**Background**

Inspection firms measure the wall thickness of steel tanks, vessels and large pipes for corrosion. Reaching those walls by scaffold or rope costs more than the measurement. They need a tethered crawler that holds on with magnetic wheels, carries an ultrasonic thickness probe, and is driven by camera from a control station.

**Goals**

- Drive on steel floors, walls and ceilings at 2.5 m/min or more.
- Carry 10 kg of payload on its roof in every attitude, on flat steel 10 mm thick under paint of up to 0.3 mm.
- Run in any direction on the outside of pipes from 400 mm diameter, and lengthwise inside them.
- Cross right-angled inside and outside corners unladen and unaided, wet or dry.
- Turn round within a circle of 0.8 m.
- Press the probe on the wall with at least 20 N, and lift it clear on command.
- Show the operator a lit view ahead and behind.
- Stay on the wall, with payload, when the supply fails.

**Constraints**

- Passes a 300 mm manway.
- At most 11 kg without the tether.
- The station supplies 48 V at 3 A, Ethernet, and filtered water as couplant, 4.5 bar at the robot.
- The station's instrument needs a twin-crystal transducer, 10 mm across, 6 mm high, 5 MHz.
- Work is wet, with rust scale and grit. Water must not reach the electronics.
- Whatever rubs on the wall under the probe must be changed on site with hand tools.
- 60 robots a year. Parts and assembly at most €9,000 each; dedicated tooling at most €15,000 in all.

# The design

**1. What the wall asks**

Robot and payload weigh about (9.8 + 10) × 9.81 = 194 N. Straight up a wall, that is 194 N × 35.5 mm / 4 = 1.7 N m per wheel. Three cases are harder:

- Across a wall, the roof payload tries to roll the body off.
- In an inside corner, the front wheels must tear themselves off the floor.
- Slantwise on a 400 mm pipe, the two axles twist by about 21° against each other.

**2. Two axles, one steered and free to roll**

Four wheels on a rigid frame, steered by skidding, would be simplest. But every turn drags all four sideways under about 400 N of pull each. At a friction of 0.5 a wheel slides with 200 N, of which the drive must supply 200 N × 84.5 / 95 = 178 N. That is 6.3 N m, more than the drives' rated 6 N m, and it grinds the treads. On the pipe, a rigid frame would also lift one wheel by 87 mm × tan 21° = 33 mm.

The front axle therefore steers by 40° and rolls by 23°, each way. Neither joint has a motor: the front wheels steer by their difference in speed, and the wall sets the roll. This saves an actuator and its driver. A magnetic encoder reports the steering angle.

The wheelbase is 169 mm. Over an outside corner the edge rises to 70 mm above the wheels' contact line; the bridge's lowest edge is at 90 mm.

**3. Magnetic wheels, unlike front and rear**

Each 71 mm wheel has an axially magnetised neodymium ring, 8 mm thick, between two mild steel pole discs of 8.5 mm. Hub and middle ring are non-magnetic, so the flux goes through the wall.

- The roll joint is free, so the rear wheels alone stop the body rolling. The upper one needs an estimated 250 N at full lock, and 300 N if the payload's centre lies 50 mm higher. A 68 mm magnet gives about 315 N through 0.3 mm of paint, with a 1 mm TPU tread for grip.
- The front wheels must let go in corners. They run bare on 51 mm magnets: about 285 N through paint, 360 N in a corner.

All pulls are estimates still to be tested. 315 N against 250 to 300 N is a thin margin for 19.8 kg overhead, so the robot comes with a load arrester and works only with it, anchored above and with its line on the rear beam's eye. Before release, a drop test has to show that the eye bears the jerk. Under ceilings, where the robot would swing, the ground below is closed too.

**4. Getting 11 N m to a wheel**

A 22 mm gearmotor with brake and encoder is 103 mm long. Two in line would exceed the robot's width, so they lie side by side across each 130 mm crossbeam, facing opposite ways. The motor's axis is 55 mm from the wheel's. One gear pair at this ratio would need a wheel gear of about 78 mm, larger than the wheel, so an idler bridges the gap.

- Gears of 16, 29 and 38 teeth, module 1, multiply the gearhead's 5 N m by 2.375. That is 11 N m at peak after losses; the rating is 6 N m at 52 mm/s.
- Corner climb, per side: (360 N × 169 mm + 48 N × 85 mm − 310 N × 35.5 mm) / 204.5 mm = 264 N at the front rim, or 9.4 N m. The front rim needs a friction of about 0.4, and the rear tread about 0.6 to push with 310 N.
- The 12 mm shaft thickens to 15 mm at the inner bearing. Pull and traction together, 514 N at 25 mm, bend it there with 39 MPa. The 12 mm seat of the wheel gear, with the tooth force added, sees up to about 65 MPa, keyway not counted. Its fatigue strength, with the keyway's notch and the torque, must be worked out before release.
- Spring-applied brakes hold 11 N m per wheel against the 1.7 N m needed.

The gear cases are bevelled toward their feet. With a full 24 mm foot out to the cover's face, they would strike the inside of a 400 mm pipe.

**5. The joint between the axles**

A hollow stainless post turns in two composite bushes. Two front wheels at their peak pull with 620 N at floor level, which loads the lower bush with 620 N × 142.5 mm / 14.75 mm = 6.0 kN, or 26 MPa. The post's foot carries the 8 mm roll pin, which runs in a 7075 cradle on the front beam.

The leads of the front motors and the probe pass through the post into free lengths, which take the steering's twist. A chloroprene bellows covers the joint, and a 4 mm hole drains it. Its cuff turns with a PTFE ring in a greased groove, so steering does not strain it.

**6. Pressing and lifting the probe**

The couplant does the pressing: 4.5 bar on a 12 mm piston gives 51 N. A return spring takes 11 N raised and 19 N at the full 18 mm stroke, leaving about 27 N there after seal drag. A motor would need a driver, a seal and another lead.

The sole travels from 8.5 mm above the wheels' contact plane to 9.5 mm below. Lengthwise in a 400 mm pipe it needs 8 mm. The foot swivels by 25° each way, where the wall of a 400 mm pipe slopes by about 24°. A hardened 420 stainless shoe takes the wear, on three screws from below.

**7. Keeping water and current apart**

The couplant hose stays outside the housing: rear beam, bracket, foot. The housing holds a tray with the 48 to 24 V converter, video server and main board. Wheel shafts have lip seals, gear covers have gaskets, and bearing carriers and cameras have O-rings.

**8. Making sixty a year**

The tooling limit rules out die-casting tools for beams, cases and covers, so they are milled from stock. Dedicated forming tools go only to the housing profile, the bellows and the tread.

- Milled aluminium 6061: beams, bridge, gear cases, covers, caps, probe bracket. Seats that must align are cut in one clamping where they can be reached.
- Extruded 6063, sawn and machined: housing.
- Turned: bearing carriers, pole discs, hubs, shafts, steering yoke and nut.
- Hobbed and case-hardened 16MnCr5: gears.
- Laser-cut and bent stainless sheet: scrapers, clamp frame.
- Moulded: bellows in chloroprene, treads round their discs.
- Bought: gearmotors, magnets, bearings, bushes, seals, cameras, transducer, tether socket, electronic modules, load arrester.

**9. Assembly and service**

1. Stack each wheel on its hub: disc, magnet, ring, disc, screws.
2. Build each drive on the bench, wheel included.
3. Fit scrapers and probe unit to the beams, slide in the drives, bolt them, grease the gears, close the covers.
4. Draw the front leads through the yoke, pin it into its cradle, screw this down, and clamp the bellows.
5. Bolt the bridge to the rear beam. Put the post in from below, tie the cuff and tighten the nut.
6. Screw on the housing, slide in the tray from the rear, plug the looms, fit the caps.
7. Leak test, zero the angle sensor, calibrate the probe.

With its cover off, a pinion draws off by hand and bares the gearmotor's screws. A wheel comes out with its drive, which is a bench job.

**10. Check against the brief**

- Speed: met, 52 mm/s or 3.1 m/min against 2.5.
- 10 kg in every attitude: to be tested, since it rests on estimated pulls. If the upper rear wheel measures less than 300 N, it needs a stronger magnet, or the buyer must agree to a lower payload centre. On thicker paint I allow 5 kg.
- Outside of 400 mm pipes: roll range met, 23° against 21°. Grip on the curve is to be tested.
- Lengthwise inside 400 mm pipes: clearance met, about 2.5 mm under the gear cases. Grip is to be tested. Slantwise inside would need about 30° of roll, which the joint lacks.
- Outside corners: clearance met, grip to be tested.
- Inside corners: to be tested on dry steel, missed on wet. Bare front rims do not find a friction of 0.4 there, so the couplant is shut off and the probe raised first. Before release the front wheels must take the rear wheels' treads and magnets. Each then pulls about 390 N on flat bare steel and 345 N in a corner, so lifting the rear wheels off the floor needs a friction of (345 N + 48 N) / (390 N + 345 N) = 0.53 at front and rear, which has to be tested in a wet corner. The model still has the bare front wheels with their 51 mm magnets.
- Turning circle: met, 0.71 m of 0.8 m.
- Probe force: met by calculation, about 27 N at full stroke against 20 N. The lifting spring has only a few newtons to spare over estimated drag and weight; to be tested.
- Views: met, with a lit camera at each end.
- Supply failure: the brakes meet it, 11 N m against 1.7. Adhesion is to be tested with the payload.
- Manway: met. The section is 191 × 212 mm, with a diagonal of about 285 mm against 300 mm.
- Mass: met, 9.8 kg of 11 kg.
- Supply: to be tested on the full tether. The robot takes 140 W of the station's 144 W, which leaves only 4 W for the tether's loss, or 0.44 Ω there and back at 3 A. With a tether above that, the main board must limit the motors' current. Couplant and transducer fit as given.
- Water: to be tested on each robot. How the bellows folds at full lock and full roll together needs a trial; hard parts leave it only 4 to 5 mm.
- Scale and grit: scrapers stand 0.4 mm off the wheels. Whether they keep up the wheels' pull, and the shaft seals last, needs a run in wet scale.
- Wear part: met, three screws.
- Cost and tooling: not costed, so €9,000 a robot and €15,000 of tooling stay open until quotes for 60 a year are added up. Passive steering and roll, couplant as the probe's drive, milling from stock and catalogue bearings serve them.

design.py (build123d, millimetres) builds the pieces and their assembly, and ends with product, the parts list, where each made piece names the folder of its shop programs. Its other words: bodies: what moves as one, the first standing still; joins: how the copies of a body hold; joints: a tree, each at 0 in the pose drawn; stops: copies that meet at the end of a range; couples: gears, screws, belts and cables; rolls: how it runs on the floor; springs: their two ends; cables: drawn only; order: each copy with the way it comes from, and how far; show: about six seconds of the product at work; along: threaded on before the wire is fixed; bends: pressed aside as the other moves; yearly: how many are made in a year; spec: the ratings, loads, sizes and flows of such a product; drives: what moves each axis; tools: tool points with their payload. Part 1 of 4:

FILE: design.py
"""Magnetic-wheel inspection crawler: two driven axles under a bridge that carries the electronics housing."""

import functools
import math

from build123d import *


# ---- Layout: x forward, y left, z up ----
LEAN = 12  # both axles lean toward the middle, and the housing rises toward the front
STEER = -28.5
STEER_LOCK, ROLL_LOCK = 40, 23  # each way from straight and level; slantwise on a 400 pipe the axles twist by 20.6
STEER_X = 80
AXLE_LEAD = 8  # the front wheels run this far ahead of the steering axis
WHEELBASE = 169
WHEEL_D = 71
NOSE_X, NOSE_Z = 15.5, 155.5  # front lower edge of the housing, from the steering axis and the floor
SLOPE = math.tan(math.radians(LEAN))

# ---- Threads and screws ----
PITCH = {2: 0.4, 2.5: 0.45, 3: 0.5, 4: 0.7, 5: 0.8, 6: 1, 8: 1, 10: 1, 12: 1, 14: 1, 16: 1.5, 17: 1, 20: 1}  # fine from M8 on
CLEAR = {2: 2.2, 2.5: 2.9, 3: 3.4, 4: 4.5, 5: 5.5}
CAP_HEAD = {2: (3.8, 1.5), 2.5: (4.5, 2), 3: (5.5, 2.5), 4: (7, 3), 5: (8.5, 4)}  # ISO 4762: head, key
BUTTON_HEAD = {3: (5.7, 1.65, 2), 4: (7.6, 2.2, 2.5), 5: (9.5, 2.75, 3)}  # ISO 7380: head, height, key
SUNK_HEAD = 2.24  # ISO 10642: head over thread
LEAD_IN, POCKET_R = 0.4, 6.5
PIN_GRIP, SEAT_GRIP, RING_PLAY = 0.02, 0.01, 0.01  # interference of a pressed pin and of a bearing's inner ring (k5); play of its outer ring, which slides in (H7)
AXLE_PIN_GRIP = 0.03  # interference of the idler's and the roll pin, which are ground to suit the bearings that run on them
DOWEL, DOWEL_HOLE, DOWEL_PLAY = (3, 10), 6, 0.03

# ---- Stations along an axle, from its middle outward ----
WHEEL_IN, DISC_T, MAGNET_T = 31, 8.5, 8
COLLAR_T = MAGNET_T + 0.1  # the disc screws clamp the hub's collar, not the magnet
WHEEL_OUT = WHEEL_IN + 2 * DISC_T + COLLAR_T
HUB_END, CARRIER_FACE, CASE_IN, BEAM_END = 59, 59.5, 62, 65
INNER_BEARING_AT, MOTOR_FACE, CASE_FLOOR = 65.3, 68.5, 72.7
GEAR_AT, GEAR_W, WHEEL_GEAR_W, OUTER_BEARING_AT = 73.3, 9, 7.5, 83.5
CASE_FACE, COVER_IN, COVER_OUT = 86.2, 87, 95

# ---- Gear case and cover: x along the robot, y up from the wheel's axis, z along the axle ----
SHOULDER, SHOULDER_R, CASE_FOOT_R = (14.5, 56), 19, 24
CASE_BEVEL = 5
FACET_R, FACET_SPREAD, FACET_SLOPE, FOOT_SLOPE = 8, 26, 35, 42  # the big bevel: its spread, and its slope at the sides and under the foot
COVER_SEAM, SEAM_GAP = 14, 0.3
CASE_SCREWS, CASE_WASHER = [(-28.7, 45.5), (0, 71.5), (28.7, 45.5)], (3.2, 6, 0.5)  # case to beam; the heads show in pockets under the cover's rim; ISO 7092
COVER_SCREWS, COVER_SEAT, COVER_THREAD, COVER_BORE, NOTCH_W = [(-9.2, 71.5), (9.2, 71.5), (-19.3, 18.5), (19.3, 18.5)], 89.5, 8, 6, 6.4
COVER_GASKET_T, GASKET_LAND, COVER_PAD_D = 1, 2, 5.2  # the cover stands on four pads, which leave the gasket squeezed by 20%
CARRIER_SCREWS, CARRIER_THREAD = [(-18, 17), (18, 17)], 6.5
CARRIER_D, CARRIER_FLANGE_D, CARRIER_EAR_R = 42, 46, 4
CARRIER_RING, CARRIER_GROOVE = (39, 1.5), (39.7, 64.5, 2)  # O-ring; its groove's root, station and width
PILOT_FLAT, CASE_DOWEL = 6.5, (30, 56)  # pilot and dowel carry the wheel's torque into the beam

MOTOR_AT, MOTOR_D, MOTOR_BORE = (15, 53), 22, 23
GEARHEAD_L, MOTOR_L, BRAKE_L, ENCODER_L = 44, 34, 16, 9
BRAKE_D, ENCODER_D, LEAD_Y = 20, 16, 45  # the lead leaves the encoder's end, and turns up with a radius of 9.6 this far past the middle of the axle
MOTOR_PILOT_D, MOTOR_PCD, MOTOR_SHAFT_D, MOTOR_SHAFT_L, MOTOR_SHOULDER_D = 12, 17.5, 6, 23, 8
GEARHEAD_RATIO = 326
MODULE, BACKLASH, PINION_Z, IDLER_Z, GEAR_Z = 1, 0.08, 16, 29, 38  # the gearhead's peak of 5 N m gives 11 at the wheel
IDLER_PIN, IDLER_PIN_AT, IDLER_HUB_D, IDLER_L = (6, 24), 67, 14, 13.1
NEEDLE, SHIM = (6, 10, 8), (6, 12, 0.5)  # HK0608, on a pin of 6 h6; DIN 988
INNER_BEARING, OUTER_BEARING, SEAL = (15, 28, 7), (12, 24, 6), (15, 25, 5)  # 6902, 6901, DIN 3760
PINION_BEARING, PINION_HUB_D = (12, 21, 5), 13.4  # 6801 in the cover: the mesh lies between it and the gearhead's own bearing
PINION_FLOAT, SHAFT_FLOAT = 0.3, 0.1  # end play: the pinion slides on its key between the shaft's shoulder and the cover, the wheel shaft between carrier and case
SHAFT_D, COLLAR_D, SHAFT_THREAD = 12, 18, 12.5
MOTOR_KEY, GEAR_KEY, WHEEL_KEY = (2, 16, 1.2), (4, 10, 2.5), (4, 20, 2.5)  # DIN 6885 A: width, length, depth in the shaft
MOTOR_KEY_AT, WHEEL_KEY_AT = 82.2, 46
WHEEL_WASHER = (5.3, 15, 2)  # DIN 7349

# ---- Wheel ----
HUB_D, HUB_COLLAR_D, WHEEL_PCD = 19, 33, 27
# Pull on steel 10 thick: bare, under 0.3 of paint, and in a corner. Front wheel 410, 285 and 360 N; rear wheel, through its tread, 390, 315 and 345 N.
# Across a wall with 10 kg on the roof, the upper rear wheel must hold 250 N at full lock, and 300 N with the load's centre 50 higher; on thicker paint the payload is 5 kg.
FRONT_MAGNET_D, REAR_MAGNET_D = 51, 68
MIDDLE_RING_D, SHIELD_D = 70.6, 38
TREAD_T, TREAD_WRAP, TREAD_SIDE = 1, 4.5, 1
TREAD_HOOK, TREAD_PEG, TREAD_PCD = (0.7, 1), (2, 2), 65  # the tread hooks in at both edges (width, depth), and is keyed by eight holes (size, depth)

# ---- Crossbeams: x outward, y along the axle, z up from the wheel's axis ----
BEAM_TOP, BEAM_CREASE, BEAM_BOTTOM, BEAM_FRONT, BEAM_CHIN = 75, 54.5, 40, 33.5, 10
BEAM_HEEL, BEAM_BACK, BEAM_BACK_Z = -31, -52, 64
LUG_TOP, LUG_FOOT, LUG_Z, LUG_BACK = 21.5, 9.5, 20.5, 19
PLUG_Z, PLUG_D, PLUG_RECESS_D, PLUG_SEAT = 32.5, 21, 22.5, 26.8
LUG_HOLES, FACE_HOLES = (15.3, 35.6), (31, 44.2)  # tapped M4 and M3 for attachments: y, z
ANCHOR_D, ANCHOR_Z = 12, 31.5  # eye for the shackle of tether and load arrester
FRAME_T, FRAME_R, HAUNCH_Z, HAUNCH_CORNER = 1.5, 40, 67, 18  # the frame's rear corners are round, and the beam is cut back outside them, to pass under the bridge
FRAME_OPENING, FRAME_MARGIN = (-45, 27, 53.5, 8, 30), 3.5  # back, front, half width, front and rear corners; from there to the screws
FRONT_ROW, CORNER_SCREWS, REAR_SCREW_Y = (-62, -32.5, 0, 32.5, 62), (108, 145), 16
FRAME_JOINT = (126, 127)  # round the rear corners, where the frame ends and its bow begins
FLANGE_W, FLANGE_LIP, FLANGE_T, REBATE = 4.3, 1.7, 1.5, 1.2  # outside and inside the frame's opening; the frame squeezes the bellows' flange by 20%
LEDGE_Z, DECK_Z, DECK = 68.5, 66, (-41, 25.3, 34.2)  # the floors of the joint's well; the lower one's back, front and half width
JOGGLE_X, JOGGLE_ANGLE, JOGGLE_R, LANDS = -1, 30, 1.5, (-17, 3)  # the frame steps down toward the rear, to leave the folded bellows room under the bridge; it seats behind and ahead of the step
JOGGLE = BEAM_TOP - REBATE - LEDGE_Z
DRAIN, DRAIN_D = (-37.5, 8), 4
LOOM_D, COAX_D, HOSE_D, LOOM_WAY_D = 3, 2.5, 3, 11.5  # a motor's plug, 9.9 x 5, passes every way of its loom
PROBE_WAYS, PROBE_WAY_D, WAY_SEAL_L = [(-33, -29), (-33, 29)], 8, 18
INLET_Z, PASSAGE_D, CLIP_AT, CLIP_REACH = 69, 3, 14, 9.5  # couplant through the rear beam; the hose's clips, from each heel up the slope
SCRAPER_W, BLADE_W, SCRAPER_T, SCRAPER_FRONT = 31, 26, 1.5, 31
SCRAPER_FLAT, SCRAPER_LEG, SCRAPER_BEND, SCRAPER_R = 8.5, 7, 70, 1.5  # the blade stands 0.4 off the wheel, so that no grit as thick as the tread passes
SCRAPER_SCREW_X, SCRAPER_SCREW_Y, SCRAPER_SLOT = 28, (35, 51.5), 1  # slots set that gap

ROLL_Z, ROLL_PIN, BUSH = 74, (7.98, 40), (8, 10, 5.5, 15)  # the pin is 8 f7, for ISO 3547 bushes
YOKE_BACK, YOKE_FRONT, YOKE_HALF, KEEL_R = -9, 18.5, 13, 6.5
WING_Z = ROLL_Z - (ROLL_Z - DECK_Z - YOKE_HALF * math.sin(math.radians(ROLL_LOCK))) / math.cos(math.radians(ROLL_LOCK))
EAR_R, EAR_T, EAR_GAP, EAR_CHAMFER = 7.5, 5.5, 1.05, 3.5
CRADLE_BACK, CRADLE_STEP, CRADLE_T, SILL = -38, -26, 7, (20, 7.8)  # the sill under each ear: half width, height
CRADLE_RAIL, CRADLE_TAIL = (16, 33.5), (14.5, 24)  # inner and outer edge, beside the yoke and behind it
CRADLE_SCREWS = [(x, s * y) for x, y in ((0, 25), (-33, 19.2)) for s in (-1, 1)]

# ---- Steering joint and bridge: x from the steering axis, z from the floor ----
LOWER_BUSH, UPPER_BUSH = (20, 23, 11.5, 30), (18, 20, 12, 26)
LOWER_CHAMFER, UPPER_CHAMFER, ROLL_CHAMFER = ((bush[1] - bush[0]) / 2 for bush in (LOWER_BUSH, UPPER_BUSH, BUSH))  # a seat is chamfered by its ISO 3547 bush's wall, to clear the flange's bend
THRUST_Z, UPPER_SEAT_Z, END_PLAY = 122, 147.5, 0.1
POST_RING, RING_ROOM = (20, 1.8), 2.5  # the O-ring over the lower bush
POST_BORE, POST_MOUTH, POST_FOOT_D, POST_FLOOR, POST_SEAL_L = 13, 0.5, 25, 116, 9
POST_THREAD, POST_RELIEF = 17, (15.6, 1.6)
YOKE_TOP, TAIL_HALF = 114, 9.5
OUTLET, OUTLET_Z, OUTLET_SLEEVE = (14.8, 7), 83.5, (0.9, 7)  # the cables leave through the tail, along the roll axis; the sleeve's wall and length
POST_LANES = {"right loom": (1.4, 3.9, LOOM_D), "left loom": (1.4, -3.9, LOOM_D), "left coax": (-3, 1.7, COAX_D), "right coax": (-3, -1.7, COAX_D)}
NUT_D, NUT_H, NUT_PCD, SPANNER_D, SPANNER_DEPTH = 23.6, 5, 20.3, 1.5, 2.5
CODE_RING, READER, READER_X, READER_SCREWS = (23.6, 25.8, 3.4), (8, 16, 5), -17.3, [(-18, -5.5), (-18, 5.5)]
TUBE_D, RIM_D = 32, 34  # the steering tube, and the rim at its end, which keeps the bellows' cuff on
STOP_Z, STOP_D, STOP_R, STOP_ANGLE, STOP_FRONT = 119.5, 39, 10, 105, 2  # two lugs under the rim stop the tail, and the drives' peak of 27 N m presses them with 150 MPa
GROOVE_D, GROOVE_Z, GROOVE_TOP = 28, 126, 131  # over the rim, for the bellows' cuff
SEAM_Z, BRIDGE_BACK, BRIDGE_FACE, LIP_T, LIP_Z = 109, -144.5, -99.5, 2, 90
BRIDGE_BLANK = 170  # its height before the housing's slope is cut
FLARE_HALF, FLARE_END, FLARE_R, FLARE_ANGLES = 58, -72, 9, range(12, 79, 11)
SPINE_HALF, SPINE_Z, SPINE_R, NECK_X, NECK_HALF, NECK_Z = 23, 120, 2, -25, TUBE_D / 2, 132.6
RELIEF_Z, RELIEF_BEVEL, RELIEF_BACK, RELIEF_R = 124.5, 17, -72, 8  # the spine's underside is a vee where the rolled and steered axle passes
BRIDGE_SCREWS, BRIDGE_SEAT = [(x, y) for x in (-136, -108) for y in (-58, 58)], 117
BRIDGE_DOWELS = [(-122, -58), (-122, 58)]
LOOM_WINDOW = (-115, 16, 34)  # middle, length, width
REAR_WELL, REAR_WELL_Z = (-141.5, -107, 53), 97  # back, front, half width
CROSS_WAY_L, CROSS_WAY_DIP, CROSS_WAY_RISE = 40, 35, 2  # to the outer rear motor's tail

# ---- Housing and caps: x from the housing's front end, z from its underside ----
HOUSING_L, HOUSING_H, WALL = 146, 54, 3
HOUSING_SIDE = [(91, 0, 1.5), (94, 18), (91, 39), (85.5, HOUSING_H, 2.5)]
CHANNEL, CHANNEL_Z = (33, 38, 80, 83), 6.5  # two channels in the underside clear the gear cases at full lock and roll
CAP_SCREWS = [(y, z) for y in (-86, 86) for z in (16, 31)]
PORT_FACE, ROOF_RIB_Z = 82.5, 47
HOUSING_SCREWS = [(-62, -13), (-62, 13), (-133, -23), (-133, 23)]  # reached through the payload holes in the roof
ROOF_SCREWS = [(-11, -77), (-11, 77)]
FRONT_SLOT, REAR_SLOT, SLOT_R = (-16.5, 13.5, -34.5, 4), (-133.5, 16, 32), 5.5  # round the post and the read head; middle, length, width
TRAY_Z, TRAY_T, TRAY_HALF = CHANNEL_Z + WALL, 2, 70  # the tray lies on the channels' backs
TRAY_PLAY, TRAY_GRIP, LIP_WALL = 0.8, 0.3, 2.1  # room for the extrusion's tolerance; the end gaskets grip the tray's ends
GASKET_T, GASKET_RIM, GASKET_RELIEF = 3, 1.5, 67
CAP_BACK, CAP_STOP = 2.6, 2.8  # a ledge above and below the spigot stops the cap on the housing's ribs, with the gasket squeezed by 13%
SPIGOT, SPIGOT_H, SPIGOT_WALL = (81.5, 15, 46.4, 7), 2, 2.5  # half width, bottom, top, corner; 1 and 0.6 clear of the profile as extruded
CAP_SIDE, CAP_H, CAP_CORNER = [(90.5, 0), (94, 19), (85.5, 55)], 55, 2
BEZEL_FACE, BEZEL_RIB, RIB_Y, RIB_BLEND, BROW, BROW_ANGLE, BROW_ROUND, BEZEL_ROUND = 19.3, 22, 80, 2.55, 15, 35, 2.5, 4
BEZEL_POCKET, BEZEL_SEAT, CAP_BORE = 10, 16, 6.6
REAR_FACE, REAR_ROUND, REAR_POCKET, REAR_SEAT = 23.8, 3, 7, 11

# ---- Light panel: x across, y up the bezel's face ----
PANEL = [(35.5, 5, 3), (72, 13.5, 3), (77, 34, 3), (77, 42.6, 3)]
BOARD_T, BOARD_HOLE, WINDOW_T, PANEL_DEPTH = 1.6, 12.5, 1.5, 2.1
LEDS = [(s * x, y) for s in (-1, 1) for row in (zip((68, 54.5, 43, 32), (36.6, 35.3, 34, 32.7)), zip((67, 54, 41, 28), (19.5, 16.5, 13.5, 10.5))) for x, y in row]
LED_POCKET = (4.4, 5.6, 1)
SHIELD = [(0, 12.2, 2), (14, 16.5, 2), (17.2, 38, 1.7)]
HOLDER_T, HOLDER_BORE, CHEEK_H, CHEEK_W, CHEEK_BLEND = 1.2, 12.2, 2.7, 1.8, 2.05
CAMERA_Y, CAMERA_RING_D, CAMERA_L = 25.4, 15.6, 22
CAMERA_D, CAMERA_FLAT, CAMERA_PLAY = 12, 5.3, 0.04  # a flat under its thread keeps each camera level in a D-shaped hole
CAMERA_NUT, NUT_ROOM_D, FRONT_NUT_SEAT, REAR_NUT_SEAT = (14, 2), 22, 10, 7  # across flats, height; room for its socket; how far behind each face it seats
CAMERA_RING, TETHER_RING = (12, 1), (21, 1.5)  # O-rings in the flanges
LIGHT_RELIEF, LIGHT_PLUG = (45, 26, 52, 13, 2.5), (45, 26, 16, 12)  # behind the board: x, y, length, width, depth
REAR_FITTING_Y, REAR_CAMERA_Y, LAMP_X, SOCKET_X = 31.5, 34, 20, -54
TETHER_D, TETHER_FLANGE, TETHER_PITCH, TETHER_THREAD = 20, (28, 3), 22, 6  # four screws hold the socket's square flange, with its key upward

MAIN_BOARD, MAIN_BOARD_X, STANDOFF_L = (72, 128), -85, 6
BOARD_HOLES = [(x, y) for x in (-31, 31) for y in (-59, 0, 59)]
BOARD_PLUGS, PLUG_H = {"power": (29, -38), "server": (29, 41), "front lights": (17, 46)}, 6  # upright: plugged on the bench
EDGE_PLUGS = {"rear left motor": -11.5, "rear right motor": 11.5, "front left motor": -25, "front right motor": 25, "right lamp": -37, "left lamp": 37, "steering angle": -47.5}
EDGE_PLUG_REACH, EDGE_PLUG_Z = 2, 2.5  # these face the housing's open rear end, and are plugged when the tray is home
CONVERTER, CONVERTER_AT, CONVERTER_SCREWS = (36, 46, 13), (-25, -41), [(-13, -18), (13, 18)]
SERVER, SERVER_AT, SERVER_SCREWS = (38, 38, 14), (-25, 41), [(-14, 14), (14, -14)]
GAP_PAD, GAP_PAD_X = (12, 104, 4.5), -14  # squeezed by 0.5 under the wheel drivers
TRAY_CUTS = [(-46, 14), (-123, 18)]  # how far each end's cable notch reaches, and its half width

# ---- Thickness probe: x from the front wheels' axis, z from the floor ----
FOOT_Z, FOOT_D, FOOT_TOP, FOOT_TOP_D = 8.5, 46, 24, 39  # raised, the foot lies within 33 of the wheels' axis
SHOE_T, SOLE_D, RAMP_H, FOOT_RIM = 4, 28, 3.3, 1  # a hardened shoe takes the wear; its ramp of 20 degrees all round rides over welds
SHOE_BORE, SHOE_PILOT, SHOE_PCD, SHOE_SINK, SHOE_THREAD = 13, (12.8, 2), 20.6, 0.6, 5.5  # three screws from below, their heads sunk behind the sole
BODY, BODY_TOP, BODY_CHAMFER = (-4.5, 11.5, 9.5, 5, 3.5), 43, 0.8  # back, front, half width, front and rear corners
RIDGE_FRONT, RIDGE_TOP, FLUTE_D = 1, 45, 2.5  # a ridge along its back, and a flute down its front
PROBE, PROBE_SEAT, PROBE_PLAY = (10, 6), 6.5, 0.1  # the shoe may wear by 0.5 before the transducer touches
SOCKETS, LEAD_WAYS, FEED_X = [(7, -4.6), (7, 4.6)], [(3.2, -1.7), (3.2, 1.7)], 15.3
SWIVEL_Z, TILT = 17.5, 25
SWIVEL_PIN, SWIVEL_HEAD, SWIVEL_THREAD, SWIVEL_NECK, SWIVEL_Y = (4, 10), (7, 3), 7, 1.5, 8.5  # two shoulder screws, borne on both sides of each arm, seat this far from the middle
FORK_BACK, FORK_Z, FORK_TOP, ARM_Y, ARM_R = -32, 24.5, 32.5, (11.3, 15.9), 4
ARM_SLOTS, ARM_PLAY, HEEL_X = [(-9.5, 5.6, FOOT_Z + SHOE_T), (-25, 0, 16.3)], 0.3, -3  # back, front, floor; where the foot's sloping heel begins
STROKE = 18  # the sole reaches 9.5 below the wheels, for the inside of a 400 pipe
CYLINDER_X, CYLINDER_D, CYLINDER_TOP, PISTON_H, ROD_D = -21.5, 12, 68.5, 5, 6
SPRING_SEAT, GLAND_D, GLAND_BORE, GLAND_FLANGE, GLAND_RELIEF = 34, 12.7, 10.7, (15, 1.2), 1.6
CYLINDER_LEAD, CYLINDER_LEAD_ANGLE = 0.45, 30  # a cone, wider than the piston's O-ring, leads it into the cylinder
GUIDE, GUIDES = (5.99, 45), [(-27, -11.5), (-27, 11.5)]  # two hardened pins, 6 f6 for ISO 3547 bushes, take what knocks the foot; the rod only pushes
GUIDE_BUSH, GUIDE_BUSHES, SLIDE_PLAY = (8, 10), 3, 0.04  # each runs in three PTFE-lined bushes, friction 0.1; on a weld the slide would lock at 0.28, at full stroke at 0.18
LEVEL_PIN, LEVEL_PIN_AT = (3, 24), (-18, -9.2)  # the raised foot is sprung against this pin, which holds it level
BRACKET_BACK, BRACKET_KNEE, BRACKET_HALF, BRACKET_Z, BRACKET_LIP_Z, PORT_X = -33, -2.5, 17, 33, 62, -16.5
LINK_Z, LINK_DROP, LINK_Y, LINK_T, LINK_FOOT_R, LINK_HEEL_R, LINK_PLAY = 51.5, 7.5, 10, 5, 3.5, 2, 0.1  # two links hang from the bracket's eye; the sleeve between them keeps a knock from tipping the raised foot
EYE_R, EYE_HALF, EYE_BLEND, SLEEVE, LINK_SCREW_L = 3.8, 3, 3.2, (3.2, 5), 35
BRACKET_SCREWS, BRACKET_SEAT, BRACKET_DOWELS = [(0, -5.5), (0, 5.5)], 61.8, [(0, -13), (0, 13)]  # in the beam's frame
BRACKET_TOE, TOE_T = LUG_BACK - 0.3, 6  # the toe reaches to the lug: the screws yield at 2000 N on the foot, where the wheels stall at 1240
SPRING = dict(wire=0.8, outer=10.3, active_coils=8.6, free_length=51.5, fitted_length=CYLINDER_TOP - PISTON_H - SPRING_SEAT)  # 11 N raised, 19 N at full stroke
TILT_SPRING, TILT_SPRING_SEAT = dict(wire=0.5, outer=5.5, active_coils=8, free_length=20, fitted_length=13), -1.5  # 4 N

# ---- Bellows: x from the steering axis along the front axle's heading, z from the floor ----
# One symmetric boot, in the shape that it leaves the mould in, without the twist that steering gives it
# At full lock and full roll together, 5 mm stay for its folded wall under the bridge, and 4 for the single wall at the tube
BELLOWS_T, FOLD_R, FOLD_POINTS = 1, 1, 80  # the wall, and the radius of its middle in every fold
BELLOWS_PLAY, BELLOWS_NECK = 0.2, 3.8  # to frame and tube; it stands upright this far over the frame, past the screws' heads
GUTTER_Z = GROOVE_Z + BELLOWS_PLAY + BELLOWS_T / 2 + FOLD_R
FOLDS = [  # outward (1) or inward (-1), and the corners that the fold's left half rounds off, from front to back
    (1, [(26.5, 0, 124), (26.5, 22, 124), (25.5, 47, 126.5), (22, 71, 130.5), (16, 74.5, 129.5), (-4, 77, 122), (-21, 76, 115), (-37, 62, 110.5), (-53, 44, 107), (-57, 20, 107), (-57, 0, 107)]),  # lower rim
    (-1, [(24, 0, 132), (24, 9, 132), (20, 19, 134), (11, 26, 134.5), (3, 31, 133), (-6, 33, 129), (-17, 32, 122.5), (-27, 26, 119), (-34, 17, 116.5), (-36, 8, 116), (-36, 0, 116)]),  # waist
    (1, [(28, 0, 141), (28, 11, 141.5), (22, 28, 146.5), (16, 47, 153.5), (11, 49.5, 152), (-3, 46, 140), (-15, 42, 127.5), (-30, 33, 125), (-41, 20, 123), (-43, 9, 123), (-43, 0, 123)]),  # upper rim
    (1, [(21, 0, 146), (21, 7, 146), (18, 16, 145), (12, 23, 144), (6, 26, 142), (1, 26, 135.5), (-7, 25, 129), (-16, 20, 128.5), (-22, 12.5, 128.5), (-24.5, 6, 128.5), (-24.5, 0, 128.5)]),  # crown, which dips under the bridge's neck
    (-1, [(x, y, GUTTER_Z) for x, y in ((19.5, 0), (19.5, 6.5), (17, 13), (12, 18), (6, 20), (0.5, 20.5), (-6, 20), (-13, 16), (-18, 10), (-20, 5), (-20, 0))]),  # gutter round the cuff
]
SLIP_RING, SLIP_PLAY = (1.55, 4), 0.1  # ISO 10766 guide strip: the cuff turns with it in the tube's greased groove, and steering strains no fold
CUFF_D, CUFF_GRIP, TIE, TIE_HEAD, TIE_Z, TIE_ANGLE = GROOVE_D + SLIP_PLAY + 2 * SLIP_RING[0], 0.15, (1, 2.5), (3.6, 5, 4.5), 129.5, 50  # a cable tie holds it on that ring

# ---- Frames ----
STEERING = Pos(STEER_X, 0, 0)
HEADING = STEERING * Rot(0, 0, STEER)
AXLE = Pos(AXLE_LEAD, 0, WHEEL_D / 2) * Rot(0, -LEAN, 0)  # the front beam, seen from the steering axis
REAR_AXLE = Pos(AXLE_LEAD - WHEELBASE, 0, WHEEL_D / 2) * Rot(0, 0, 180) * Rot(0, -LEAN, 0)
NOSE = Pos(NOSE_X, 0, NOSE_Z) * Rot(0, -LEAN, 0)  # the housing, seen from the steering axis
FRONT, REAR, HEAD = HEADING * AXLE, STEERING * REAR_AXLE, STEERING * NOSE
HALVES = [axle * Rot(0, 0, turn) for axle in (FRONT, REAR) for turn in (0, 180)]
SIDES = [half * Rot(90, 0, 0) for half in HALVES]  # front right, front left, rear left, rear right
TAIL = HEAD * Pos(-HOUSING_L, 0, 0) * Rot(0, 0, 180)
FORWARD = Location(Plane.YZ)
PANEL_FACE = Pos(BEZEL_FACE, 0, 0) * Rot(0, LEAN, 0) * FORWARD
CAP_FACE = Pos(REAR_FACE, 0, 0) * Rot(0, -LEAN, 0) * FORWARD
UNDER_AXLE = Pos(AXLE_LEAD, 0, 0).inverse() * AXLE  # the front beam, seen from the probe
PROBE_FRAME = HEADING * Pos(AXLE_LEAD, 0, 0)
DOWN, UP, OVER = (Align.CENTER, Align.CENTER, Align.MAX), (Align.CENTER, Align.CENTER, Align.MIN), Rot(180, 0, 0)


def spot(frame, x, y, z):
    """A point of a frame, in the frame's parent."""
    return tuple((frame * Pos(x, y, z)).position)


def way(frame, x, y, z):
    """A direction of a frame, in the frame's parent."""
    return tuple((Vector(spot(frame, x, y, z)) - frame.position).normalized())


def polar(r, angle):
    return r * math.cos(math.radians(angle)), r * math.sin(math.radians(angle))


def idler_centre():
    """Where the idler meshes with both pinion and wheel gear."""
    span, low, high = math.hypot(*MOTOR_AT), MODULE * (GEAR_Z + IDLER_Z) / 2, MODULE * (IDLER_Z + PINION_Z) / 2
    swing = math.acos((low**2 + span**2 - high**2) / (2 * low * span))
    return polar(low, math.degrees(math.atan2(MOTOR_AT[1], MOTOR_AT[0]) + swing))


def meshing(centre, teeth, turn, mate_centre, mate_teeth):
    """The angle at which a gear meshes with one that stands at the angle turn."""
    line = math.degrees(math.atan2(mate_centre[1] - centre[1], mate_centre[0] - centre[0]))
    return line + 180 - (180 - teeth * (line - turn)) / mate_teeth


IDLER_AT = idler_centre()
IDLER_TURN = meshing((0, 0), GEAR_Z, 0, IDLER_AT, IDLER_Z)
PINION_TURN = meshing(IDLER_AT, IDLER_Z, IDLER_TURN, MOTOR_AT, PINION_Z)
PILOT_AT = (-MOTOR_AT[0], MOTOR_AT[1])
MOTOR_SCREWS = [polar(MOTOR_PCD / 2, a) for a in (45, 135, 225, 315)]
WHEEL_SCREWS = [polar(WHEEL_PCD / 2, a) for a in (45, 135, 225, 315)]
JACK_HOLES = [polar(WHEEL_PCD / 2, a) for a in (0, 90, 180, 270)]
SCRAPER_SCREWS = [(SCRAPER_SCREW_X, s * y) for s in (-1, 1) for y in SCRAPER_SCREW_Y]
TREAD_PEGS = [polar(TREAD_PCD / 2, 45 * k) for k in range(8)]
LOOM_WAYS = [(s * MOTOR_AT[0], s * LEAD_Y) for s in (1, -1)]  # over the tails of the right and the left motor


def seat_height(x):
    """Of the clamp frame's underside."""
    return BEAM_TOP - min(max((JOGGLE_X - x) * math.tan(math.radians(JOGGLE_ANGLE)), 0), JOGGLE)


def frame_screws():
    """The front row, and three more down each side, on the frame's underside."""
    back, front, half, _, r = FRAME_OPENING
    corner = [polar(r + FRAME_MARGIN, angle) for angle in CORNER_SCREWS]
    side = [*((back + r + x, half - r + y) for x, y in corner), (back - FRAME_MARGIN, REAR_SCREW_Y)]
    places = [(front + FRAME_MARGIN, y) for y in FRONT_ROW] + [(x, s * y) for s in (-1, 1) for x, y in side]
    return [(x, y, seat_height(x)) for x, y in places]


FRAME_SCREWS = frame_screws()


# ---- Sketches and features that several pieces share ----
def outline(corners):
    """A face through corners (x, y) or (x, y, radius)."""
    if sum(a[0] * b[1] - b[0] * a[1] for a, b in zip(corners, corners[1:] + corners[:1])) < 0:
        corners = corners[::-1]
    face = Face(Wire.make_polygon([c[:2] for c in corners]))
    for x, y, r in (c for c in corners if len(c) == 3):
        face = face.fillet_2d(r, [face.vertices().sort_by_distance((x, y, 0))[0]])
    return face


def both_sides(half):
    """The corners of a symmetric outline from those of its right half, bottom to top."""
    return [*half, *((-c[0], *c[1:]) for c in half[::-1] if c[0])]


def pad(back, front, half, r=0):
    """A rectangle that is symmetric about the x axis."""
    return outline([(x, y, r) if r else (x, y) for x, y in ((back, -half), (front, -half), (front, half), (back, half))])


def round_hull(circles):
    """The face that a belt would enclose round circles (x, y, r), given anticlockwise."""
    pairs = list(zip(circles, circles[1:] + circles[:1]))
    normals = [math.degrees(math.atan2(b[1] - a[1], b[0] - a[0]) - math.acos((a[2] - b[2]) / math.dist(a[:2], b[:2]))) for a, b in pairs]
    rim = lambda c, angle: Vector(c[:2]) + Vector(polar(c[2], angle))
    edges = []
    for (a, b), here, after in zip(pairs, normals, normals[1:] + normals[:1]):
        edges.append(Edge.make_line(rim(a, here), rim(b, here)))
        edges.append(Edge.make_three_point_arc(rim(b, here), rim(b, here + (after - here) % 360 / 2), rim(b, after)))
    return Face(Wire(edges))


def slab(face, low, high, mode=Mode.ADD, frame=Location()):
    """Extrudes a face from z = low to z = high of a frame."""
    extrude(frame * Pos(0, 0, low) * face, high - low, dir=way(frame, 0, 0, 1), mode=mode)


def across(face, half, mode=Mode.ADD):
    """Extrudes a side view (x, z) to both sides."""
    slab(face, -half, half, mode, Location(Plane.XZ))


def turned(profile, mode=Mode.ADD):
    """Revolves corners (r, z) about z."""
    revolve(Plane.XZ * outline(profile), Axis.Z, mode=mode)


def at(points, z, frame=Location()):
    """Places on the plane z of a frame, for holes that go down from there."""
    return Locations(*[frame * Pos(x, y, z) for x, y in points])


def under(points, z, frame=Location()):
    """Places on the plane z of a frame, for holes that go up from there."""
    return Locations(*[frame * Pos(x, y, z) * OVER for x, y in points])


def bore(d, depth, lead=0):
    Cylinder(d / 2, depth, align=DOWN, mode=Mode.SUBTRACT)
    if lead:
        Cone(d / 2, d / 2 + lead, lead, align=DOWN, mode=Mode.SUBTRACT)


def tap_drill(size):
    return round(size - PITCH[size], 2)


def tapped(size, depth):
    """A blind thread, with its tap drill 1.5 pitches deeper."""
    bore(size, depth)
    bore(tap_drill(size), depth + 1.5 * PITCH[size])


def countersunk(size, depth):
    bore(CLEAR[size], depth)
    Cone(size / 2, SUNK_HEAD * size / 2, (SUNK_HEAD - 1) * size / 2, align=DOWN, mode=Mode.SUBTRACT)


def keyway(key, shaft, station):
    """A closed keyway on the +x side of a shaft along z."""
    width, length, depth = key
    with BuildSketch(Plane.YZ.offset(shaft / 2 - depth)) as slot:
        with Locations((0, station)):
            SlotOverall(length, width, rotation=90)
    extrude(slot.sketch, depth + 1, mode=Mode.SUBTRACT)


def keyway_reach(key, shaft):
    """How far from the axis a hub's keyway reaches (DIN 6885)."""
    return shaft / 2 - key[2] + key[0] + 0.075 * key[0]


def hub_keyway(key, shaft, length):
    slab(pad(0, keyway_reach(key, shaft), key[0] / 2), 0, length, Mode.SUBTRACT)


def teeth_outline(teeth):
    """A spur gear with 20 degree involute teeth, one of them on +x."""
    pitch, pressure = MODULE * teeth / 2, math.radians(20)
    base, tip, root = pitch * math.cos(pressure), pitch + MODULE, pitch - 1.25 * MODULE
    involute = lambda a: math.tan(a) - a
    half = lambda r: math.degrees((math.pi * MODULE / 2 - BACKLASH) / (2 * pitch) + involute(pressure) - involute(math.acos(min(base / r, 1))))
    radii = [root + (tip - root) * k / 5 for k in range(6)]
    edges = []
    for turn in (360 * k / teeth for k in range(teeth)):
        rise, fall = ([polar(r, turn + s * half(r)) for r in radii] for s in (-1, 1))
        edges += [Edge.make_spline([Vector(p) for p in rise]), Edge.make_three_point_arc(rise[-1], polar(tip, turn), fall[-1]), Edge.make_spline([Vector(p) for p in fall[::-1]])]
        edges.append(Edge.make_three_point_arc(fall[0], polar(root, turn + 180 / teeth), polar(root, turn + 360 / teeth - half(root))))
    return Face(Wire(edges))


def ring(inside, outside, height):
    with BuildPart() as piece:
        Cylinder(outside / 2, height, align=UP)
        Cylinder(inside / 2, height, align=UP, mode=Mode.SUBTRACT)
    return piece.part


# ---- Gear case ----
def case_outline():
    x, y = SHOULDER
    return round_hull([(0, 0, CASE_FOOT_R), (x, y, SHOULDER_R), (-x, y, SHOULDER_R)])


def facet_outline(station):
    """The section of the big bevel at a station: a vee with a round point."""
    side, foot = (FACET_R + (COVER_OUT - station) / math.tan(math.radians(slope)) for slope in (FACET_SLOPE, FOOT_SLOPE))
    rise = (side - foot) / (1 - math.sin(math.radians(FACET_SPREAD)))
    right, left = (Vector(0, rise) + Vector(polar(foot + rise, angle)) for angle in (-FACET_SPREAD, 180 + FACET_SPREAD))
    far_right, far_left = right + Vector(polar(140, 90 - FACET_SPREAD)), left + Vector(polar(140, 90 + FACET_SPREAD))
    lines = [Edge.make_line(a, b) for a, b in ((right, far_right), (far_right, far_left), (far_left, left))]
    return Pos(0, 0, station) * Wire([Edge.make_three_point_arc(left, (0, -foot), right), *lines])


@functools.cache
def side_skin():
    """Gear case and cover as one bevelled body."""
    with BuildPart() as skin:
        slab(case_outline(), CASE_IN, COVER_OUT)
        chamfer(skin.edges().group_by(Axis.Z)[-1], CASE_BEVEL)
        add(Solid.make_loft([facet_outline(CASE_IN - 1), facet_outline(COVER_OUT + 1)], ruled=True), mode=Mode.INTERSECT)
    return skin.part


def above(y):
    return outline([(-50, y), (50, y), (50, 100), (-50, 100)])


def gear_room():
    """The room for pinion and idler, with a lightening bay on the other side; its wall swerves round the screws' notches, to leave the gasket its land."""
    land, notches = NOTCH_W / 2 + GASKET_LAND, CASE_SCREWS[::2]
    with BuildSketch() as room:
        add(round_hull([(*IDLER_AT, MODULE * IDLER_Z / 2 + 1.6), (*MOTOR_AT, MOTOR_D / 2 + 0.3), (*PILOT_AT, MOTOR_D / 2 + 0.3)]))
        with Locations(*notches):
            Circle(land, mode=Mode.SUBTRACT)
        fillet([v for v in room.vertices() if any(abs(math.dist((v.X, v.Y), notch) - land) < 0.01 for notch in notches)], 3.2)
    return room.sketch


def screw_notches(screws):
    """Notches for screw heads, open toward the nearest edge."""
    with BuildSketch() as notches:
        for x, y in screws:
            turn = 90 if y > SHOULDER[1] else 90 - math.copysign(90, x)
            with Locations(Pos(x, y) * Rot(0, 0, turn) * Pos(6, 0)):
                SlotCenterToCenter(12, NOTCH_W)
    return notches.sketch


WASHER_SEAT, RING_RELIEF = CASE_FACE - CASE_WASHER[2], 0.4
GEAR_FLOOR, SEAT_FLOOR = GEAR_AT + WHEEL_GEAR_W + 0.5, OUTER_BEARING_AT + OUTER_BEARING[2] + SHAFT_FLOAT


def make_gear_case():
    with BuildPart() as case:
        add(side_skin())
        slab(above(COVER_SEAM), CASE_FACE, COVER_OUT, Mode.SUBTRACT)
        slab(above(BEAM_BOTTOM - 0.1), CASE_IN, BEAM_END, Mode.SUBTRACT)
        with BuildSketch(Plane.XY.offset(CASE_IN)):  # the pilot sits in the other motor's bore
            with Locations(PILOT_AT):
                Circle(MOTOR_BORE / 2 - 0.02)
            add(above(PILOT_AT[1] - PILOT_FLAT), mode=Mode.INTERSECT)
        extrude(amount=BEAM_END - CASE_IN)
        slab(gear_room(), CASE_FLOOR, CASE_FACE, Mode.SUBTRACT)
        with under([(0, 0)], CASE_IN):
            bore(CARRIER_D, GEAR_FLOOR - CASE_IN, LEAD_IN)
        with under([(0, 0)], GEAR_FLOOR):
            bore(OUTER_BEARING[1] + RING_PLAY, SEAT_FLOOR - GEAR_FLOOR, LEAD_IN)
            bore(OUTER_BEARING[1] - 4, SEAT_FLOOR + RING_RELIEF - GEAR_FLOOR)
        with under([MOTOR_AT], BEAM_END):
            bore(MOTOR_BORE, MOTOR_FACE - BEAM_END)
            bore(MOTOR_PILOT_D + 0.02, CASE_FLOOR - BEAM_END)
        with at(MOTOR_SCREWS, CASE_FLOOR, Pos(MOTOR_AT)):
            countersunk(2, CASE_FLOOR - MOTOR_FACE)
        with at([IDLER_AT], CASE_FLOOR):
            bore(IDLER_PIN[0] - AXLE_PIN_GRIP, CASE_FLOOR - IDLER_PIN_AT + 1)
        slab(screw_notches(CASE_SCREWS), WASHER_SEAT, CASE_FACE, Mode.SUBTRACT)
        with at(CASE_SCREWS, CASE_FACE):
            bore(CLEAR[3], CASE_FACE - BEAM_END)
        with at(COVER_SCREWS, CASE_FACE):
            tapped(3, COVER_THREAD)
        with under([CASE_DOWEL], BEAM_END):
            bore(DOWEL[0] + DOWEL_PLAY, DOWEL_HOLE)
        with under(CARRIER_SCREWS, CASE_IN):
            tapped(3, CARRIER_THREAD)
    return case.part


PINION_SEAT = PINION_BEARING[1] + RING_PLAY, PINION_BEARING[2] + PINION_FLOAT


def make_gear_cover():
    with BuildPart() as cover:
        add(side_skin())
        slab(above(COVER_SEAM + SEAM_GAP), COVER_IN, COVER_OUT + 1, Mode.INTERSECT)
        slab(screw_notches(CASE_SCREWS), COVER_IN, COVER_SEAT, Mode.SUBTRACT)
        with at(COVER_SCREWS, CASE_FACE):
            Cylinder(COVER_PAD_D / 2, COVER_IN - CASE_FACE, align=UP)
        with at(COVER_SCREWS, COVER_OUT):
            bore(COVER_BORE, COVER_OUT - COVER_SEAT)
            bore(CLEAR[3], COVER_OUT - CASE_FACE)
        with under([IDLER_AT], COVER_IN):  # the idler's pin and the pinion's bearing locate the cover
            bore(IDLER_PIN[0] + 0.03, IDLER_PIN_AT + IDLER_PIN[1] + 1 - COVER_IN)
        with under([MOTOR_AT], COVER_IN):
            bore(*PINION_SEAT, LEAD_IN)
            bore(PINION_SEAT[0] - 4, PINION_SEAT[1] + RING_RELIEF)
    return cover.part


def make_cover_gasket():
    with BuildPart() as gasket:
        slab(case_outline(), 0, COVER_GASKET_T)
        slab(above(COVER_SEAM + SEAM_GAP), 0, COVER_GASKET_T, Mode.INTERSECT)
        slab(gear_room(), 0, COVER_GASKET_T, Mode.SUBTRACT)
        slab(screw_notches(CASE_SCREWS), 0, COVER_GASKET_T, Mode.SUBTRACT)
        with at(COVER_SCREWS, COVER_GASKET_T):
            bore(COVER_PAD_D + 0.3, COVER_GASKET_T)
    return gasket.part


def carrier_outline():
    flange, (left, right) = (0, 0, CARRIER_FLANGE_D / 2), ((x, y, CARRIER_EAR_R) for x, y in CARRIER_SCREWS)
    return round_hull([flange, right, flange, left])


def carrier_profile():
    """The spigot, from the wheel's side inward, and the seats of bearing and seal, from there back out."""
    flange, end, r = CASE_IN - CARRIER_FACE, INNER_BEARING_AT + INNER_BEARING[2] - CARRIER_FACE, CARRIER_D / 2 - 0.01
    outside = [(r, flange), (r, end - 0.8), (r - 0.4, end)]
    seat, web = (INNER_BEARING[1] + RING_PLAY) / 2, INNER_BEARING_AT - CARRIER_FACE
    inside = [(seat + LEAD_IN, end), (seat, end - LEAD_IN), (seat, web), (SEAL[1] / 2 - 1, web), (SEAL[1] / 2 - 1, SEAL[2]), (SEAL[1] / 2, SEAL[2]), (SEAL[1] / 2, LEAD_IN), (SEAL[1] / 2 + LEAD_IN, 0)]
    return outside, inside


def make_bearing_carrier():
    outside, inside = carrier_profile()
    root, station, width = CARRIER_GROOVE
    with BuildPart() as carrier:
        slab(carrier_outline(), 0, outside[0][1])
        turned([(0, outside[0][1]), *outside, (0, outside[-1][1])])
        turned([(0, inside[0][1]), *inside, (0, 0)], Mode.SUBTRACT)
        add(Pos(0, 0, station - CARRIER_FACE) * ring(root, CARRIER_D + 1, width), mode=Mode.SUBTRACT)
        with under(CARRIER_SCREWS, 0):
            bore(CLEAR[3], outside[0][1])
    return carrier.part


# ---- Gears and shaft ----
PINION_BORE, GEAR_BORE, GEAR_HUB_D, GEAR_L = MOTOR_SHAFT_D + 0.02, SHAFT_D + 0.02, 17, OUTER_BEARING_AT - GEAR_AT
GEAR_KEY_AT, SHAFT_START = GEAR_AT + GEAR_L / 2, WHEEL_IN + 0.7
SHAFT_END = OUTER_BEARING_AT + OUTER_BEARING[2] - 0.2
PINION_SHOULDER, JOURNAL_D = COVER_IN - GEAR_AT, PINION_BEARING[0] + SEAT_GRIP
PINION_L = PINION_SHOULDER + PINION_BEARING[2] - 0.2


def pinion_hub(stock=0):
    """From the journal's end down to the teeth."""
    r, hub = JOURNAL_D / 2 + stock, PINION_HUB_D / 2
    return [(r - LEAD_IN, PINION_L), (r, PINION_L - LEAD_IN), (r, PINION_SHOULDER), (hub, PINION_SHOULDER), (hub, GEAR_W)]


def make_pinion():
    with BuildPart() as pinion:
        slab(teeth_outline(PINION_Z), 0, GEAR_W)
        turned([(0, PINION_L), *pinion_hub(), (0, GEAR_W)])
        with under([(0, 0)], 0):
            bore(PINION_BORE, PINION_L)
        hub_keyway(MOTOR_KEY, MOTOR_SHAFT_D, PINION_L)
    return pinion.part


def make_idler():
    with BuildPart() as idler:
        slab(teeth_outline(IDLER_Z), 0, GEAR_W)
        Cylinder(IDLER_HUB_D / 2, IDLER_L, align=UP)
        fillet([e for e in idler.edges().filter_by(GeomType.CIRCLE) if e.radius == IDLER_HUB_D / 2 and e.center().Z < IDLER_L - 1], 0.5)
        with at([(0, 0)], IDLER_L):
            bore(NEEDLE[1] - PIN_GRIP, IDLER_L, LEAD_IN)
    return idler.part


def gear_hub():
    """From the bearing's side down to the teeth."""
    r, step = GEAR_HUB_D / 2, GEAR_L - 0.5
    return [(r, GEAR_L), (r, step), (r + 1.5, step), (r + 1.5, WHEEL_GEAR_W)]


def make_wheel_gear():
    with BuildPart() as gear:
        slab(teeth_outline(GEAR_Z), 0, WHEEL_GEAR_W)
        turned([(0, GEAR_L), *gear_hub(), (0, WHEEL_GEAR_W)])
        with at([(0, 0)], GEAR_L):
            bore(GEAR_BORE, GEAR_L)
        hub_keyway(GEAR_KEY, SHAFT_D, GEAR_L)
    return gear.part


def shaft_profile():
    """Wheel seat, seal track and bearing seat, collar, gear and outer bearing seat; z = 0 at the wheel's end."""
    seat, track, collar, r = SHAFT_D / 2 - 0.01, (INNER_BEARING[0] + SEAT_GRIP) / 2, INNER_BEARING_AT + INNER_BEARING[2], (SHAFT_D + SEAT_GRIP) / 2
    corners = [(seat - LEAD_IN, SHAFT_START), (seat, SHAFT_START + LEAD_IN), (seat, HUB_END), (track - 0.4, HUB_END), (track, HUB_END + 1), (track, collar), (COLLAR_D / 2, collar)]
    corners += [(COLLAR_D / 2, GEAR_AT), (r, GEAR_AT), (r, SHAFT_END - LEAD_IN), (r - LEAD_IN, SHAFT_END)]
    return [(r, z - SHAFT_START) for r, z in corners]


def make_wheel_shaft():
    with BuildPart() as shaft:
        turned([(0, 0), *shaft_profile(), (0, SHAFT_END - SHAFT_START)])
        keyway(WHEEL_KEY, SHAFT_D, WHEEL_KEY_AT - SHAFT_START)
        keyway(GEAR_KEY, SHAFT_D, GEAR_KEY_AT - SHAFT_START)
        with under([(0, 0)], 0):
            tapped(5, SHAFT_THREAD)
    return shaft.part


# ---- Wheel ----
HUB_L, DISC_EDGE = HUB_END - WHEEL_IN, 0.4


def hub_profile():
    r, collar = HUB_D / 2 - 0.02, HUB_COLLAR_D / 2 - 0.1
    return [(r - LEAD_IN, 0), (r, LEAD_IN), (r, DISC_T), (collar, DISC_T), (collar, DISC_T + COLLAR_T), (r, DISC_T + COLLAR_T), (r, HUB_L - LEAD_IN), (r - LEAD_IN, HUB_L)]


def make_wheel_hub():
    with BuildPart() as hub:
        turned([(0, 0), *hub_profile(), (0, HUB_L)])
        with at([(0, 0)], HUB_L):
            bore(SHAFT_D, HUB_L, LEAD_IN)
        hub_keyway(WHEEL_KEY, SHAFT_D, HUB_L)
        with at(WHEEL_SCREWS, DISC_T + COLLAR_T):
            bore(CLEAR[3], COLLAR_T)
    return hub.part

def disc_rim(tread):
    """A pole disc's rim, from the magnet's side outward; under a tread it is smaller, and stepped on both sides."""
    r, (width, depth) = WHEEL_D / 2, TREAD_HOOK
    if not tread:
        return [(r, 0), (r, DISC_T - DISC_EDGE), (r - DISC_EDGE, DISC_T)]
    hook = [(r - TREAD_T - depth, 0), (r - TREAD_T - depth, width), (r - TREAD_T, width)]
    return [*hook, (r - TREAD_T, DISC_T - TREAD_SIDE), (r - TREAD_WRAP, DISC_T - TREAD_SIDE), (r - TREAD_WRAP, DISC_T)]


def pole_disc(tread):
    """Four screws pass the inner disc and pull on the outer; the spare threads jack the discs off the magnet."""
    with BuildPart() as disc:
        turned([(0, 0), *disc_rim(tread), (0, DISC_T)])
        with at([(0, 0)], DISC_T):
            bore(HUB_D, DISC_T, LEAD_IN)
        with at(WHEEL_SCREWS, DISC_T):
            countersunk(3, DISC_T)
        with at(JACK_HOLES, DISC_T):
            bore(3, DISC_T)
    return disc.part


def make_front_pole_disc():
    return pole_disc(False)


def tread_keys():
    """The groove into which the tread hooks, and the pegs that keep it from turning."""
    (width, depth), step = TREAD_HOOK, DISC_T - TREAD_SIDE
    with BuildPart() as keys:
        add(Pos(0, 0, step) * ring(WHEEL_D - 2 * (TREAD_WRAP + depth), WHEEL_D - 2 * TREAD_WRAP, width))
        with at(TREAD_PEGS, step):
            Cylinder(TREAD_PEG[0] / 2, TREAD_PEG[1], align=DOWN)
    return keys.part


def make_rear_pole_disc():
    with BuildPart() as disc:
        add(pole_disc(True))
        add(tread_keys(), mode=Mode.SUBTRACT)
    return disc.part


def make_tread():
    with BuildPart() as tread:
        turned([*disc_rim(True), (WHEEL_D / 2, DISC_T, TREAD_SIDE), (WHEEL_D / 2, 0)])
        add(tread_keys())
    return tread.part


MAGNET_PLAY, SHIELD_BORE = 0.2, HUB_D - 0.13


def make_middle_ring():
    return ring(FRONT_MAGNET_D + MAGNET_PLAY, MIDDLE_RING_D, MAGNET_T)


def make_rear_middle_ring():
    return ring(REAR_MAGNET_D + MAGNET_PLAY, MIDDLE_RING_D, MAGNET_T)


def make_dirt_shield():
    return ring(SHIELD_BORE, SHIELD_D, HUB_END - WHEEL_OUT - 0.4)


SCRAPER_PLATE = 1 - SCRAPER_FLAT  # the plate is wider than the blade, and ends short of the bend


def make_scraper():
    """z = 0 is the beam's underside, x = 0 the front edge; the blade is bent down toward the tread."""
    with BuildPart() as scraper:
        with BuildSketch(Plane.XZ):
            with BuildLine():
                flat = Line((0, -SCRAPER_T / 2), (-SCRAPER_FLAT, -SCRAPER_T / 2))
                bend = JernArc(flat @ 1, flat % 1, SCRAPER_R + SCRAPER_T / 2, SCRAPER_BEND)
                PolarLine(bend @ 1, SCRAPER_LEG, 180 + SCRAPER_BEND)
            trace(line_width=SCRAPER_T)
        extrude(amount=BLADE_W / 2, both=True)
        slab(pad(SCRAPER_PLATE, 0, SCRAPER_W / 2), -SCRAPER_T, 0)
        with BuildSketch():
            with Locations(*[(x - SCRAPER_SLOT / 2, y) for x, y in SCRAPER_HOLES]):
                SlotCenterToCenter(SCRAPER_SLOT, CLEAR[2.5])
        extrude(amount=-SCRAPER_T, mode=Mode.SUBTRACT)
    return scraper.part


SCRAPER_HOLES = [(SCRAPER_SCREW_X - SCRAPER_FRONT, s * (SCRAPER_SCREW_Y[1] - SCRAPER_SCREW_Y[0]) / 2) for s in (-1, 1)]


# ---- Crossbeams ----
def chin(z):
    """x of the beam's sloping face."""
    return BEAM_FRONT - (BEAM_CREASE - z) * math.tan(math.radians(BEAM_CHIN))


BEAM_ENDS = [Rot(0, 0, turn) * Rot(90, 0, 0) for turn in (0, 180)]
CASE_THREAD, FRAME_THREAD, SCRAPER_THREAD, CRADLE_THREAD, BRIDGE_THREAD, FACE_THREAD = 9.6, 5.5, 5.3, 10.2, 9.2, 6
CLIP_THREAD, INLET_THREAD, ELBOW_THREAD = 7, 10, 4
FROM_STEERING = REAR_AXLE.inverse()  # the bridge's frame, seen from the rear beam


def clip_seat(top):
    """The hose clip's frame on the slope from a beam's heel to top: y runs up the slope, z stands off it."""
    heel = Vector(BEAM_HEEL, 0, BEAM_BOTTOM)
    run = (Vector(top[0], 0, top[1]) - heel).normalized()
    return Location(Plane(heel + run * CLIP_AT, (0, -1, 0), (-run.Z, 0, run.X)))


FRONT_BACK = [(BEAM_BACK, BEAM_BACK_Z), (BEAM_BACK, BEAM_TOP)]
REAR_BACK = [spot(FROM_STEERING, BRIDGE_FACE - LIP_T, 0, z)[::2] for z in (LIP_Z - LIP_T, SEAM_Z)]
CLIP_SEATS = [clip_seat(back[0]) for back in (FRONT_BACK, REAR_BACK)]


def crossbeam(back):
    """What both beams share: section, lug, motor bores, and the threads for gear cases, scrapers and hose clip."""
    front = [(BEAM_FRONT, BEAM_TOP), (BEAM_FRONT, BEAM_CREASE), (chin(BEAM_BOTTOM), BEAM_BOTTOM)]
    with BuildPart() as lug:
        slab(outline(both_sides([(LUG_FOOT, LUG_Z, 3), (LUG_TOP, BEAM_BOTTOM)])), LUG_BACK, BEAM_FRONT, frame=FORWARD)
        across(outline([(0, LUG_Z - 1), (chin(LUG_Z - 1), LUG_Z - 1), front[2], (0, BEAM_BOTTOM)]), BEAM_END, Mode.INTERSECT)
    with BuildPart() as beam:
        across(outline([*front, (BEAM_HEEL, BEAM_BOTTOM), *back]), BEAM_END)
        add(lug.part)
        for end in BEAM_ENDS:
            with at([MOTOR_AT, PILOT_AT], BEAM_END, end):
                bore(MOTOR_BORE, BEAM_END, LEAD_IN)
            with at(CASE_SCREWS, BEAM_END, end):
                tapped(3, CASE_THREAD)
            with at([CASE_DOWEL], BEAM_END, end):
                bore(DOWEL[0] - PIN_GRIP, DOWEL_HOLE)
        with under(SCRAPER_SCREWS, BEAM_BOTTOM):
            tapped(2.5, SCRAPER_THREAD)
        with at([(CLIP_REACH, 0)], 0, clip_seat(back[0])):
            tapped(4, CLIP_THREAD)
    return beam.part


def rounded_back(back, front, half, front_r, back_r, grow=0):
    """A rectangle with larger corners at its back."""
    return Rot(0, 0, -90) * outline(both_sides([(half + grow, back - grow, back_r + grow), (half + grow, front + grow, front_r + grow)]))


def frame_outline():
    return rounded_back(BEAM_BACK, BEAM_FRONT, BEAM_END, 1, FRAME_R)


JOGGLE_RUN = JOGGLE / math.tan(math.radians(JOGGLE_ANGLE))


def over_seat(lift):
    """The side view of all that lies this far over the frame's underside, and higher."""
    x, z = JOGGLE_X - lift * math.tan(math.radians(JOGGLE_ANGLE / 2)), BEAM_TOP + lift
    step = [(x, z, JOGGLE_R + lift), (x - JOGGLE_RUN, z - JOGGLE, JOGGLE_R + FRAME_T - lift)]
    return outline([(200, 200), (200, z), *step, (-200, z - JOGGLE), (-200, 200)])


def joggled(plan, low, high):
    """A layer that follows the frame's step."""
    with BuildPart() as layer:
        across(over_seat(low) - over_seat(high), BEAM_END + 1)
        slab(plan, DECK_Z, 100, Mode.INTERSECT)
    return layer.part


def make_front_beam():
    with BuildPart() as beam:
        add(crossbeam(FRONT_BACK))
        across(over_seat(0), BEAM_END, Mode.SUBTRACT)
        slab(pad(BEAM_BACK - 1, 0, BEAM_END + 1) - frame_outline(), HAUNCH_Z, BEAM_TOP, Mode.SUBTRACT)
        for side in (-1, 1):
            corner = [(BEAM_BACK, side * (BEAM_END - HAUNCH_CORNER)), (BEAM_BACK, side * BEAM_END), (BEAM_BACK + HAUNCH_CORNER, side * BEAM_END)]
            slab(outline(corner), BEAM_BOTTOM, HAUNCH_Z, Mode.SUBTRACT)
        add(joggled(rounded_back(*FRAME_OPENING, FLANGE_W + 0.2) + pad(*LANDS, BEAM_END + 1), -REBATE, 1), mode=Mode.SUBTRACT)
        slab(rounded_back(*FRAME_OPENING, -FLANGE_LIP), LEDGE_Z, BEAM_TOP, Mode.SUBTRACT)
        slab(pad(*DECK, POCKET_R), DECK_Z, LEDGE_Z, Mode.SUBTRACT)
        with at(LOOM_WAYS, LEDGE_Z):
            bore(LOOM_WAY_D, LEDGE_Z - MOTOR_AT[1])
        with at([DRAIN], DECK_Z):
            bore(DRAIN_D, DECK_Z - BEAM_BOTTOM)
        with Locations(*FRAME_SCREWS):
            tapped(3, FRAME_THREAD)
        with at(CRADLE_SCREWS, DECK_Z):
            tapped(4, CRADLE_THREAD)
        with at(BRACKET_SCREWS, DECK_Z):
            bore(8, DECK_Z - BRACKET_SEAT)
            bore(CLEAR[4], DECK_Z - BEAM_BOTTOM)
        with under(BRACKET_DOWELS, BEAM_BOTTOM):
            bore(DOWEL[0] - PIN_GRIP, DOWEL_HOLE)
        with at(PROBE_WAYS, DECK_Z):
            bore(PROBE_WAY_D, DECK_Z - BEAM_BOTTOM)
        with at([(0, PLUG_Z)], BEAM_FRONT, FORWARD):
            bore(PLUG_RECESS_D, BEAM_FRONT - PLUG_SEAT)
            bore(16, BEAM_FRONT - LUG_BACK)
        with at([(s * LUG_HOLES[0], LUG_HOLES[1]) for s in (-1, 1)], BEAM_FRONT, FORWARD):
            bore(4, BEAM_FRONT - LUG_BACK)
        with at([(s * FACE_HOLES[0], FACE_HOLES[1]) for s in (-1, 1)], BEAM_FRONT, FORWARD):
            tapped(3, FACE_THREAD)
    return beam.part


def cross_way():
    """The slanted hole from the well to the outer motor's tail: its frame at the motor's axis, pointing out of the hole."""
    return Pos(MOTOR_AT[0], LEAD_Y, MOTOR_AT[1] + CROSS_WAY_RISE) * Rot(0, CROSS_WAY_DIP - 90, 0)


INNER_MOTOR_X, _, INNER_MOTOR_Z = spot(REAR_AXLE, -MOTOR_AT[0], 0, MOTOR_AT[1])
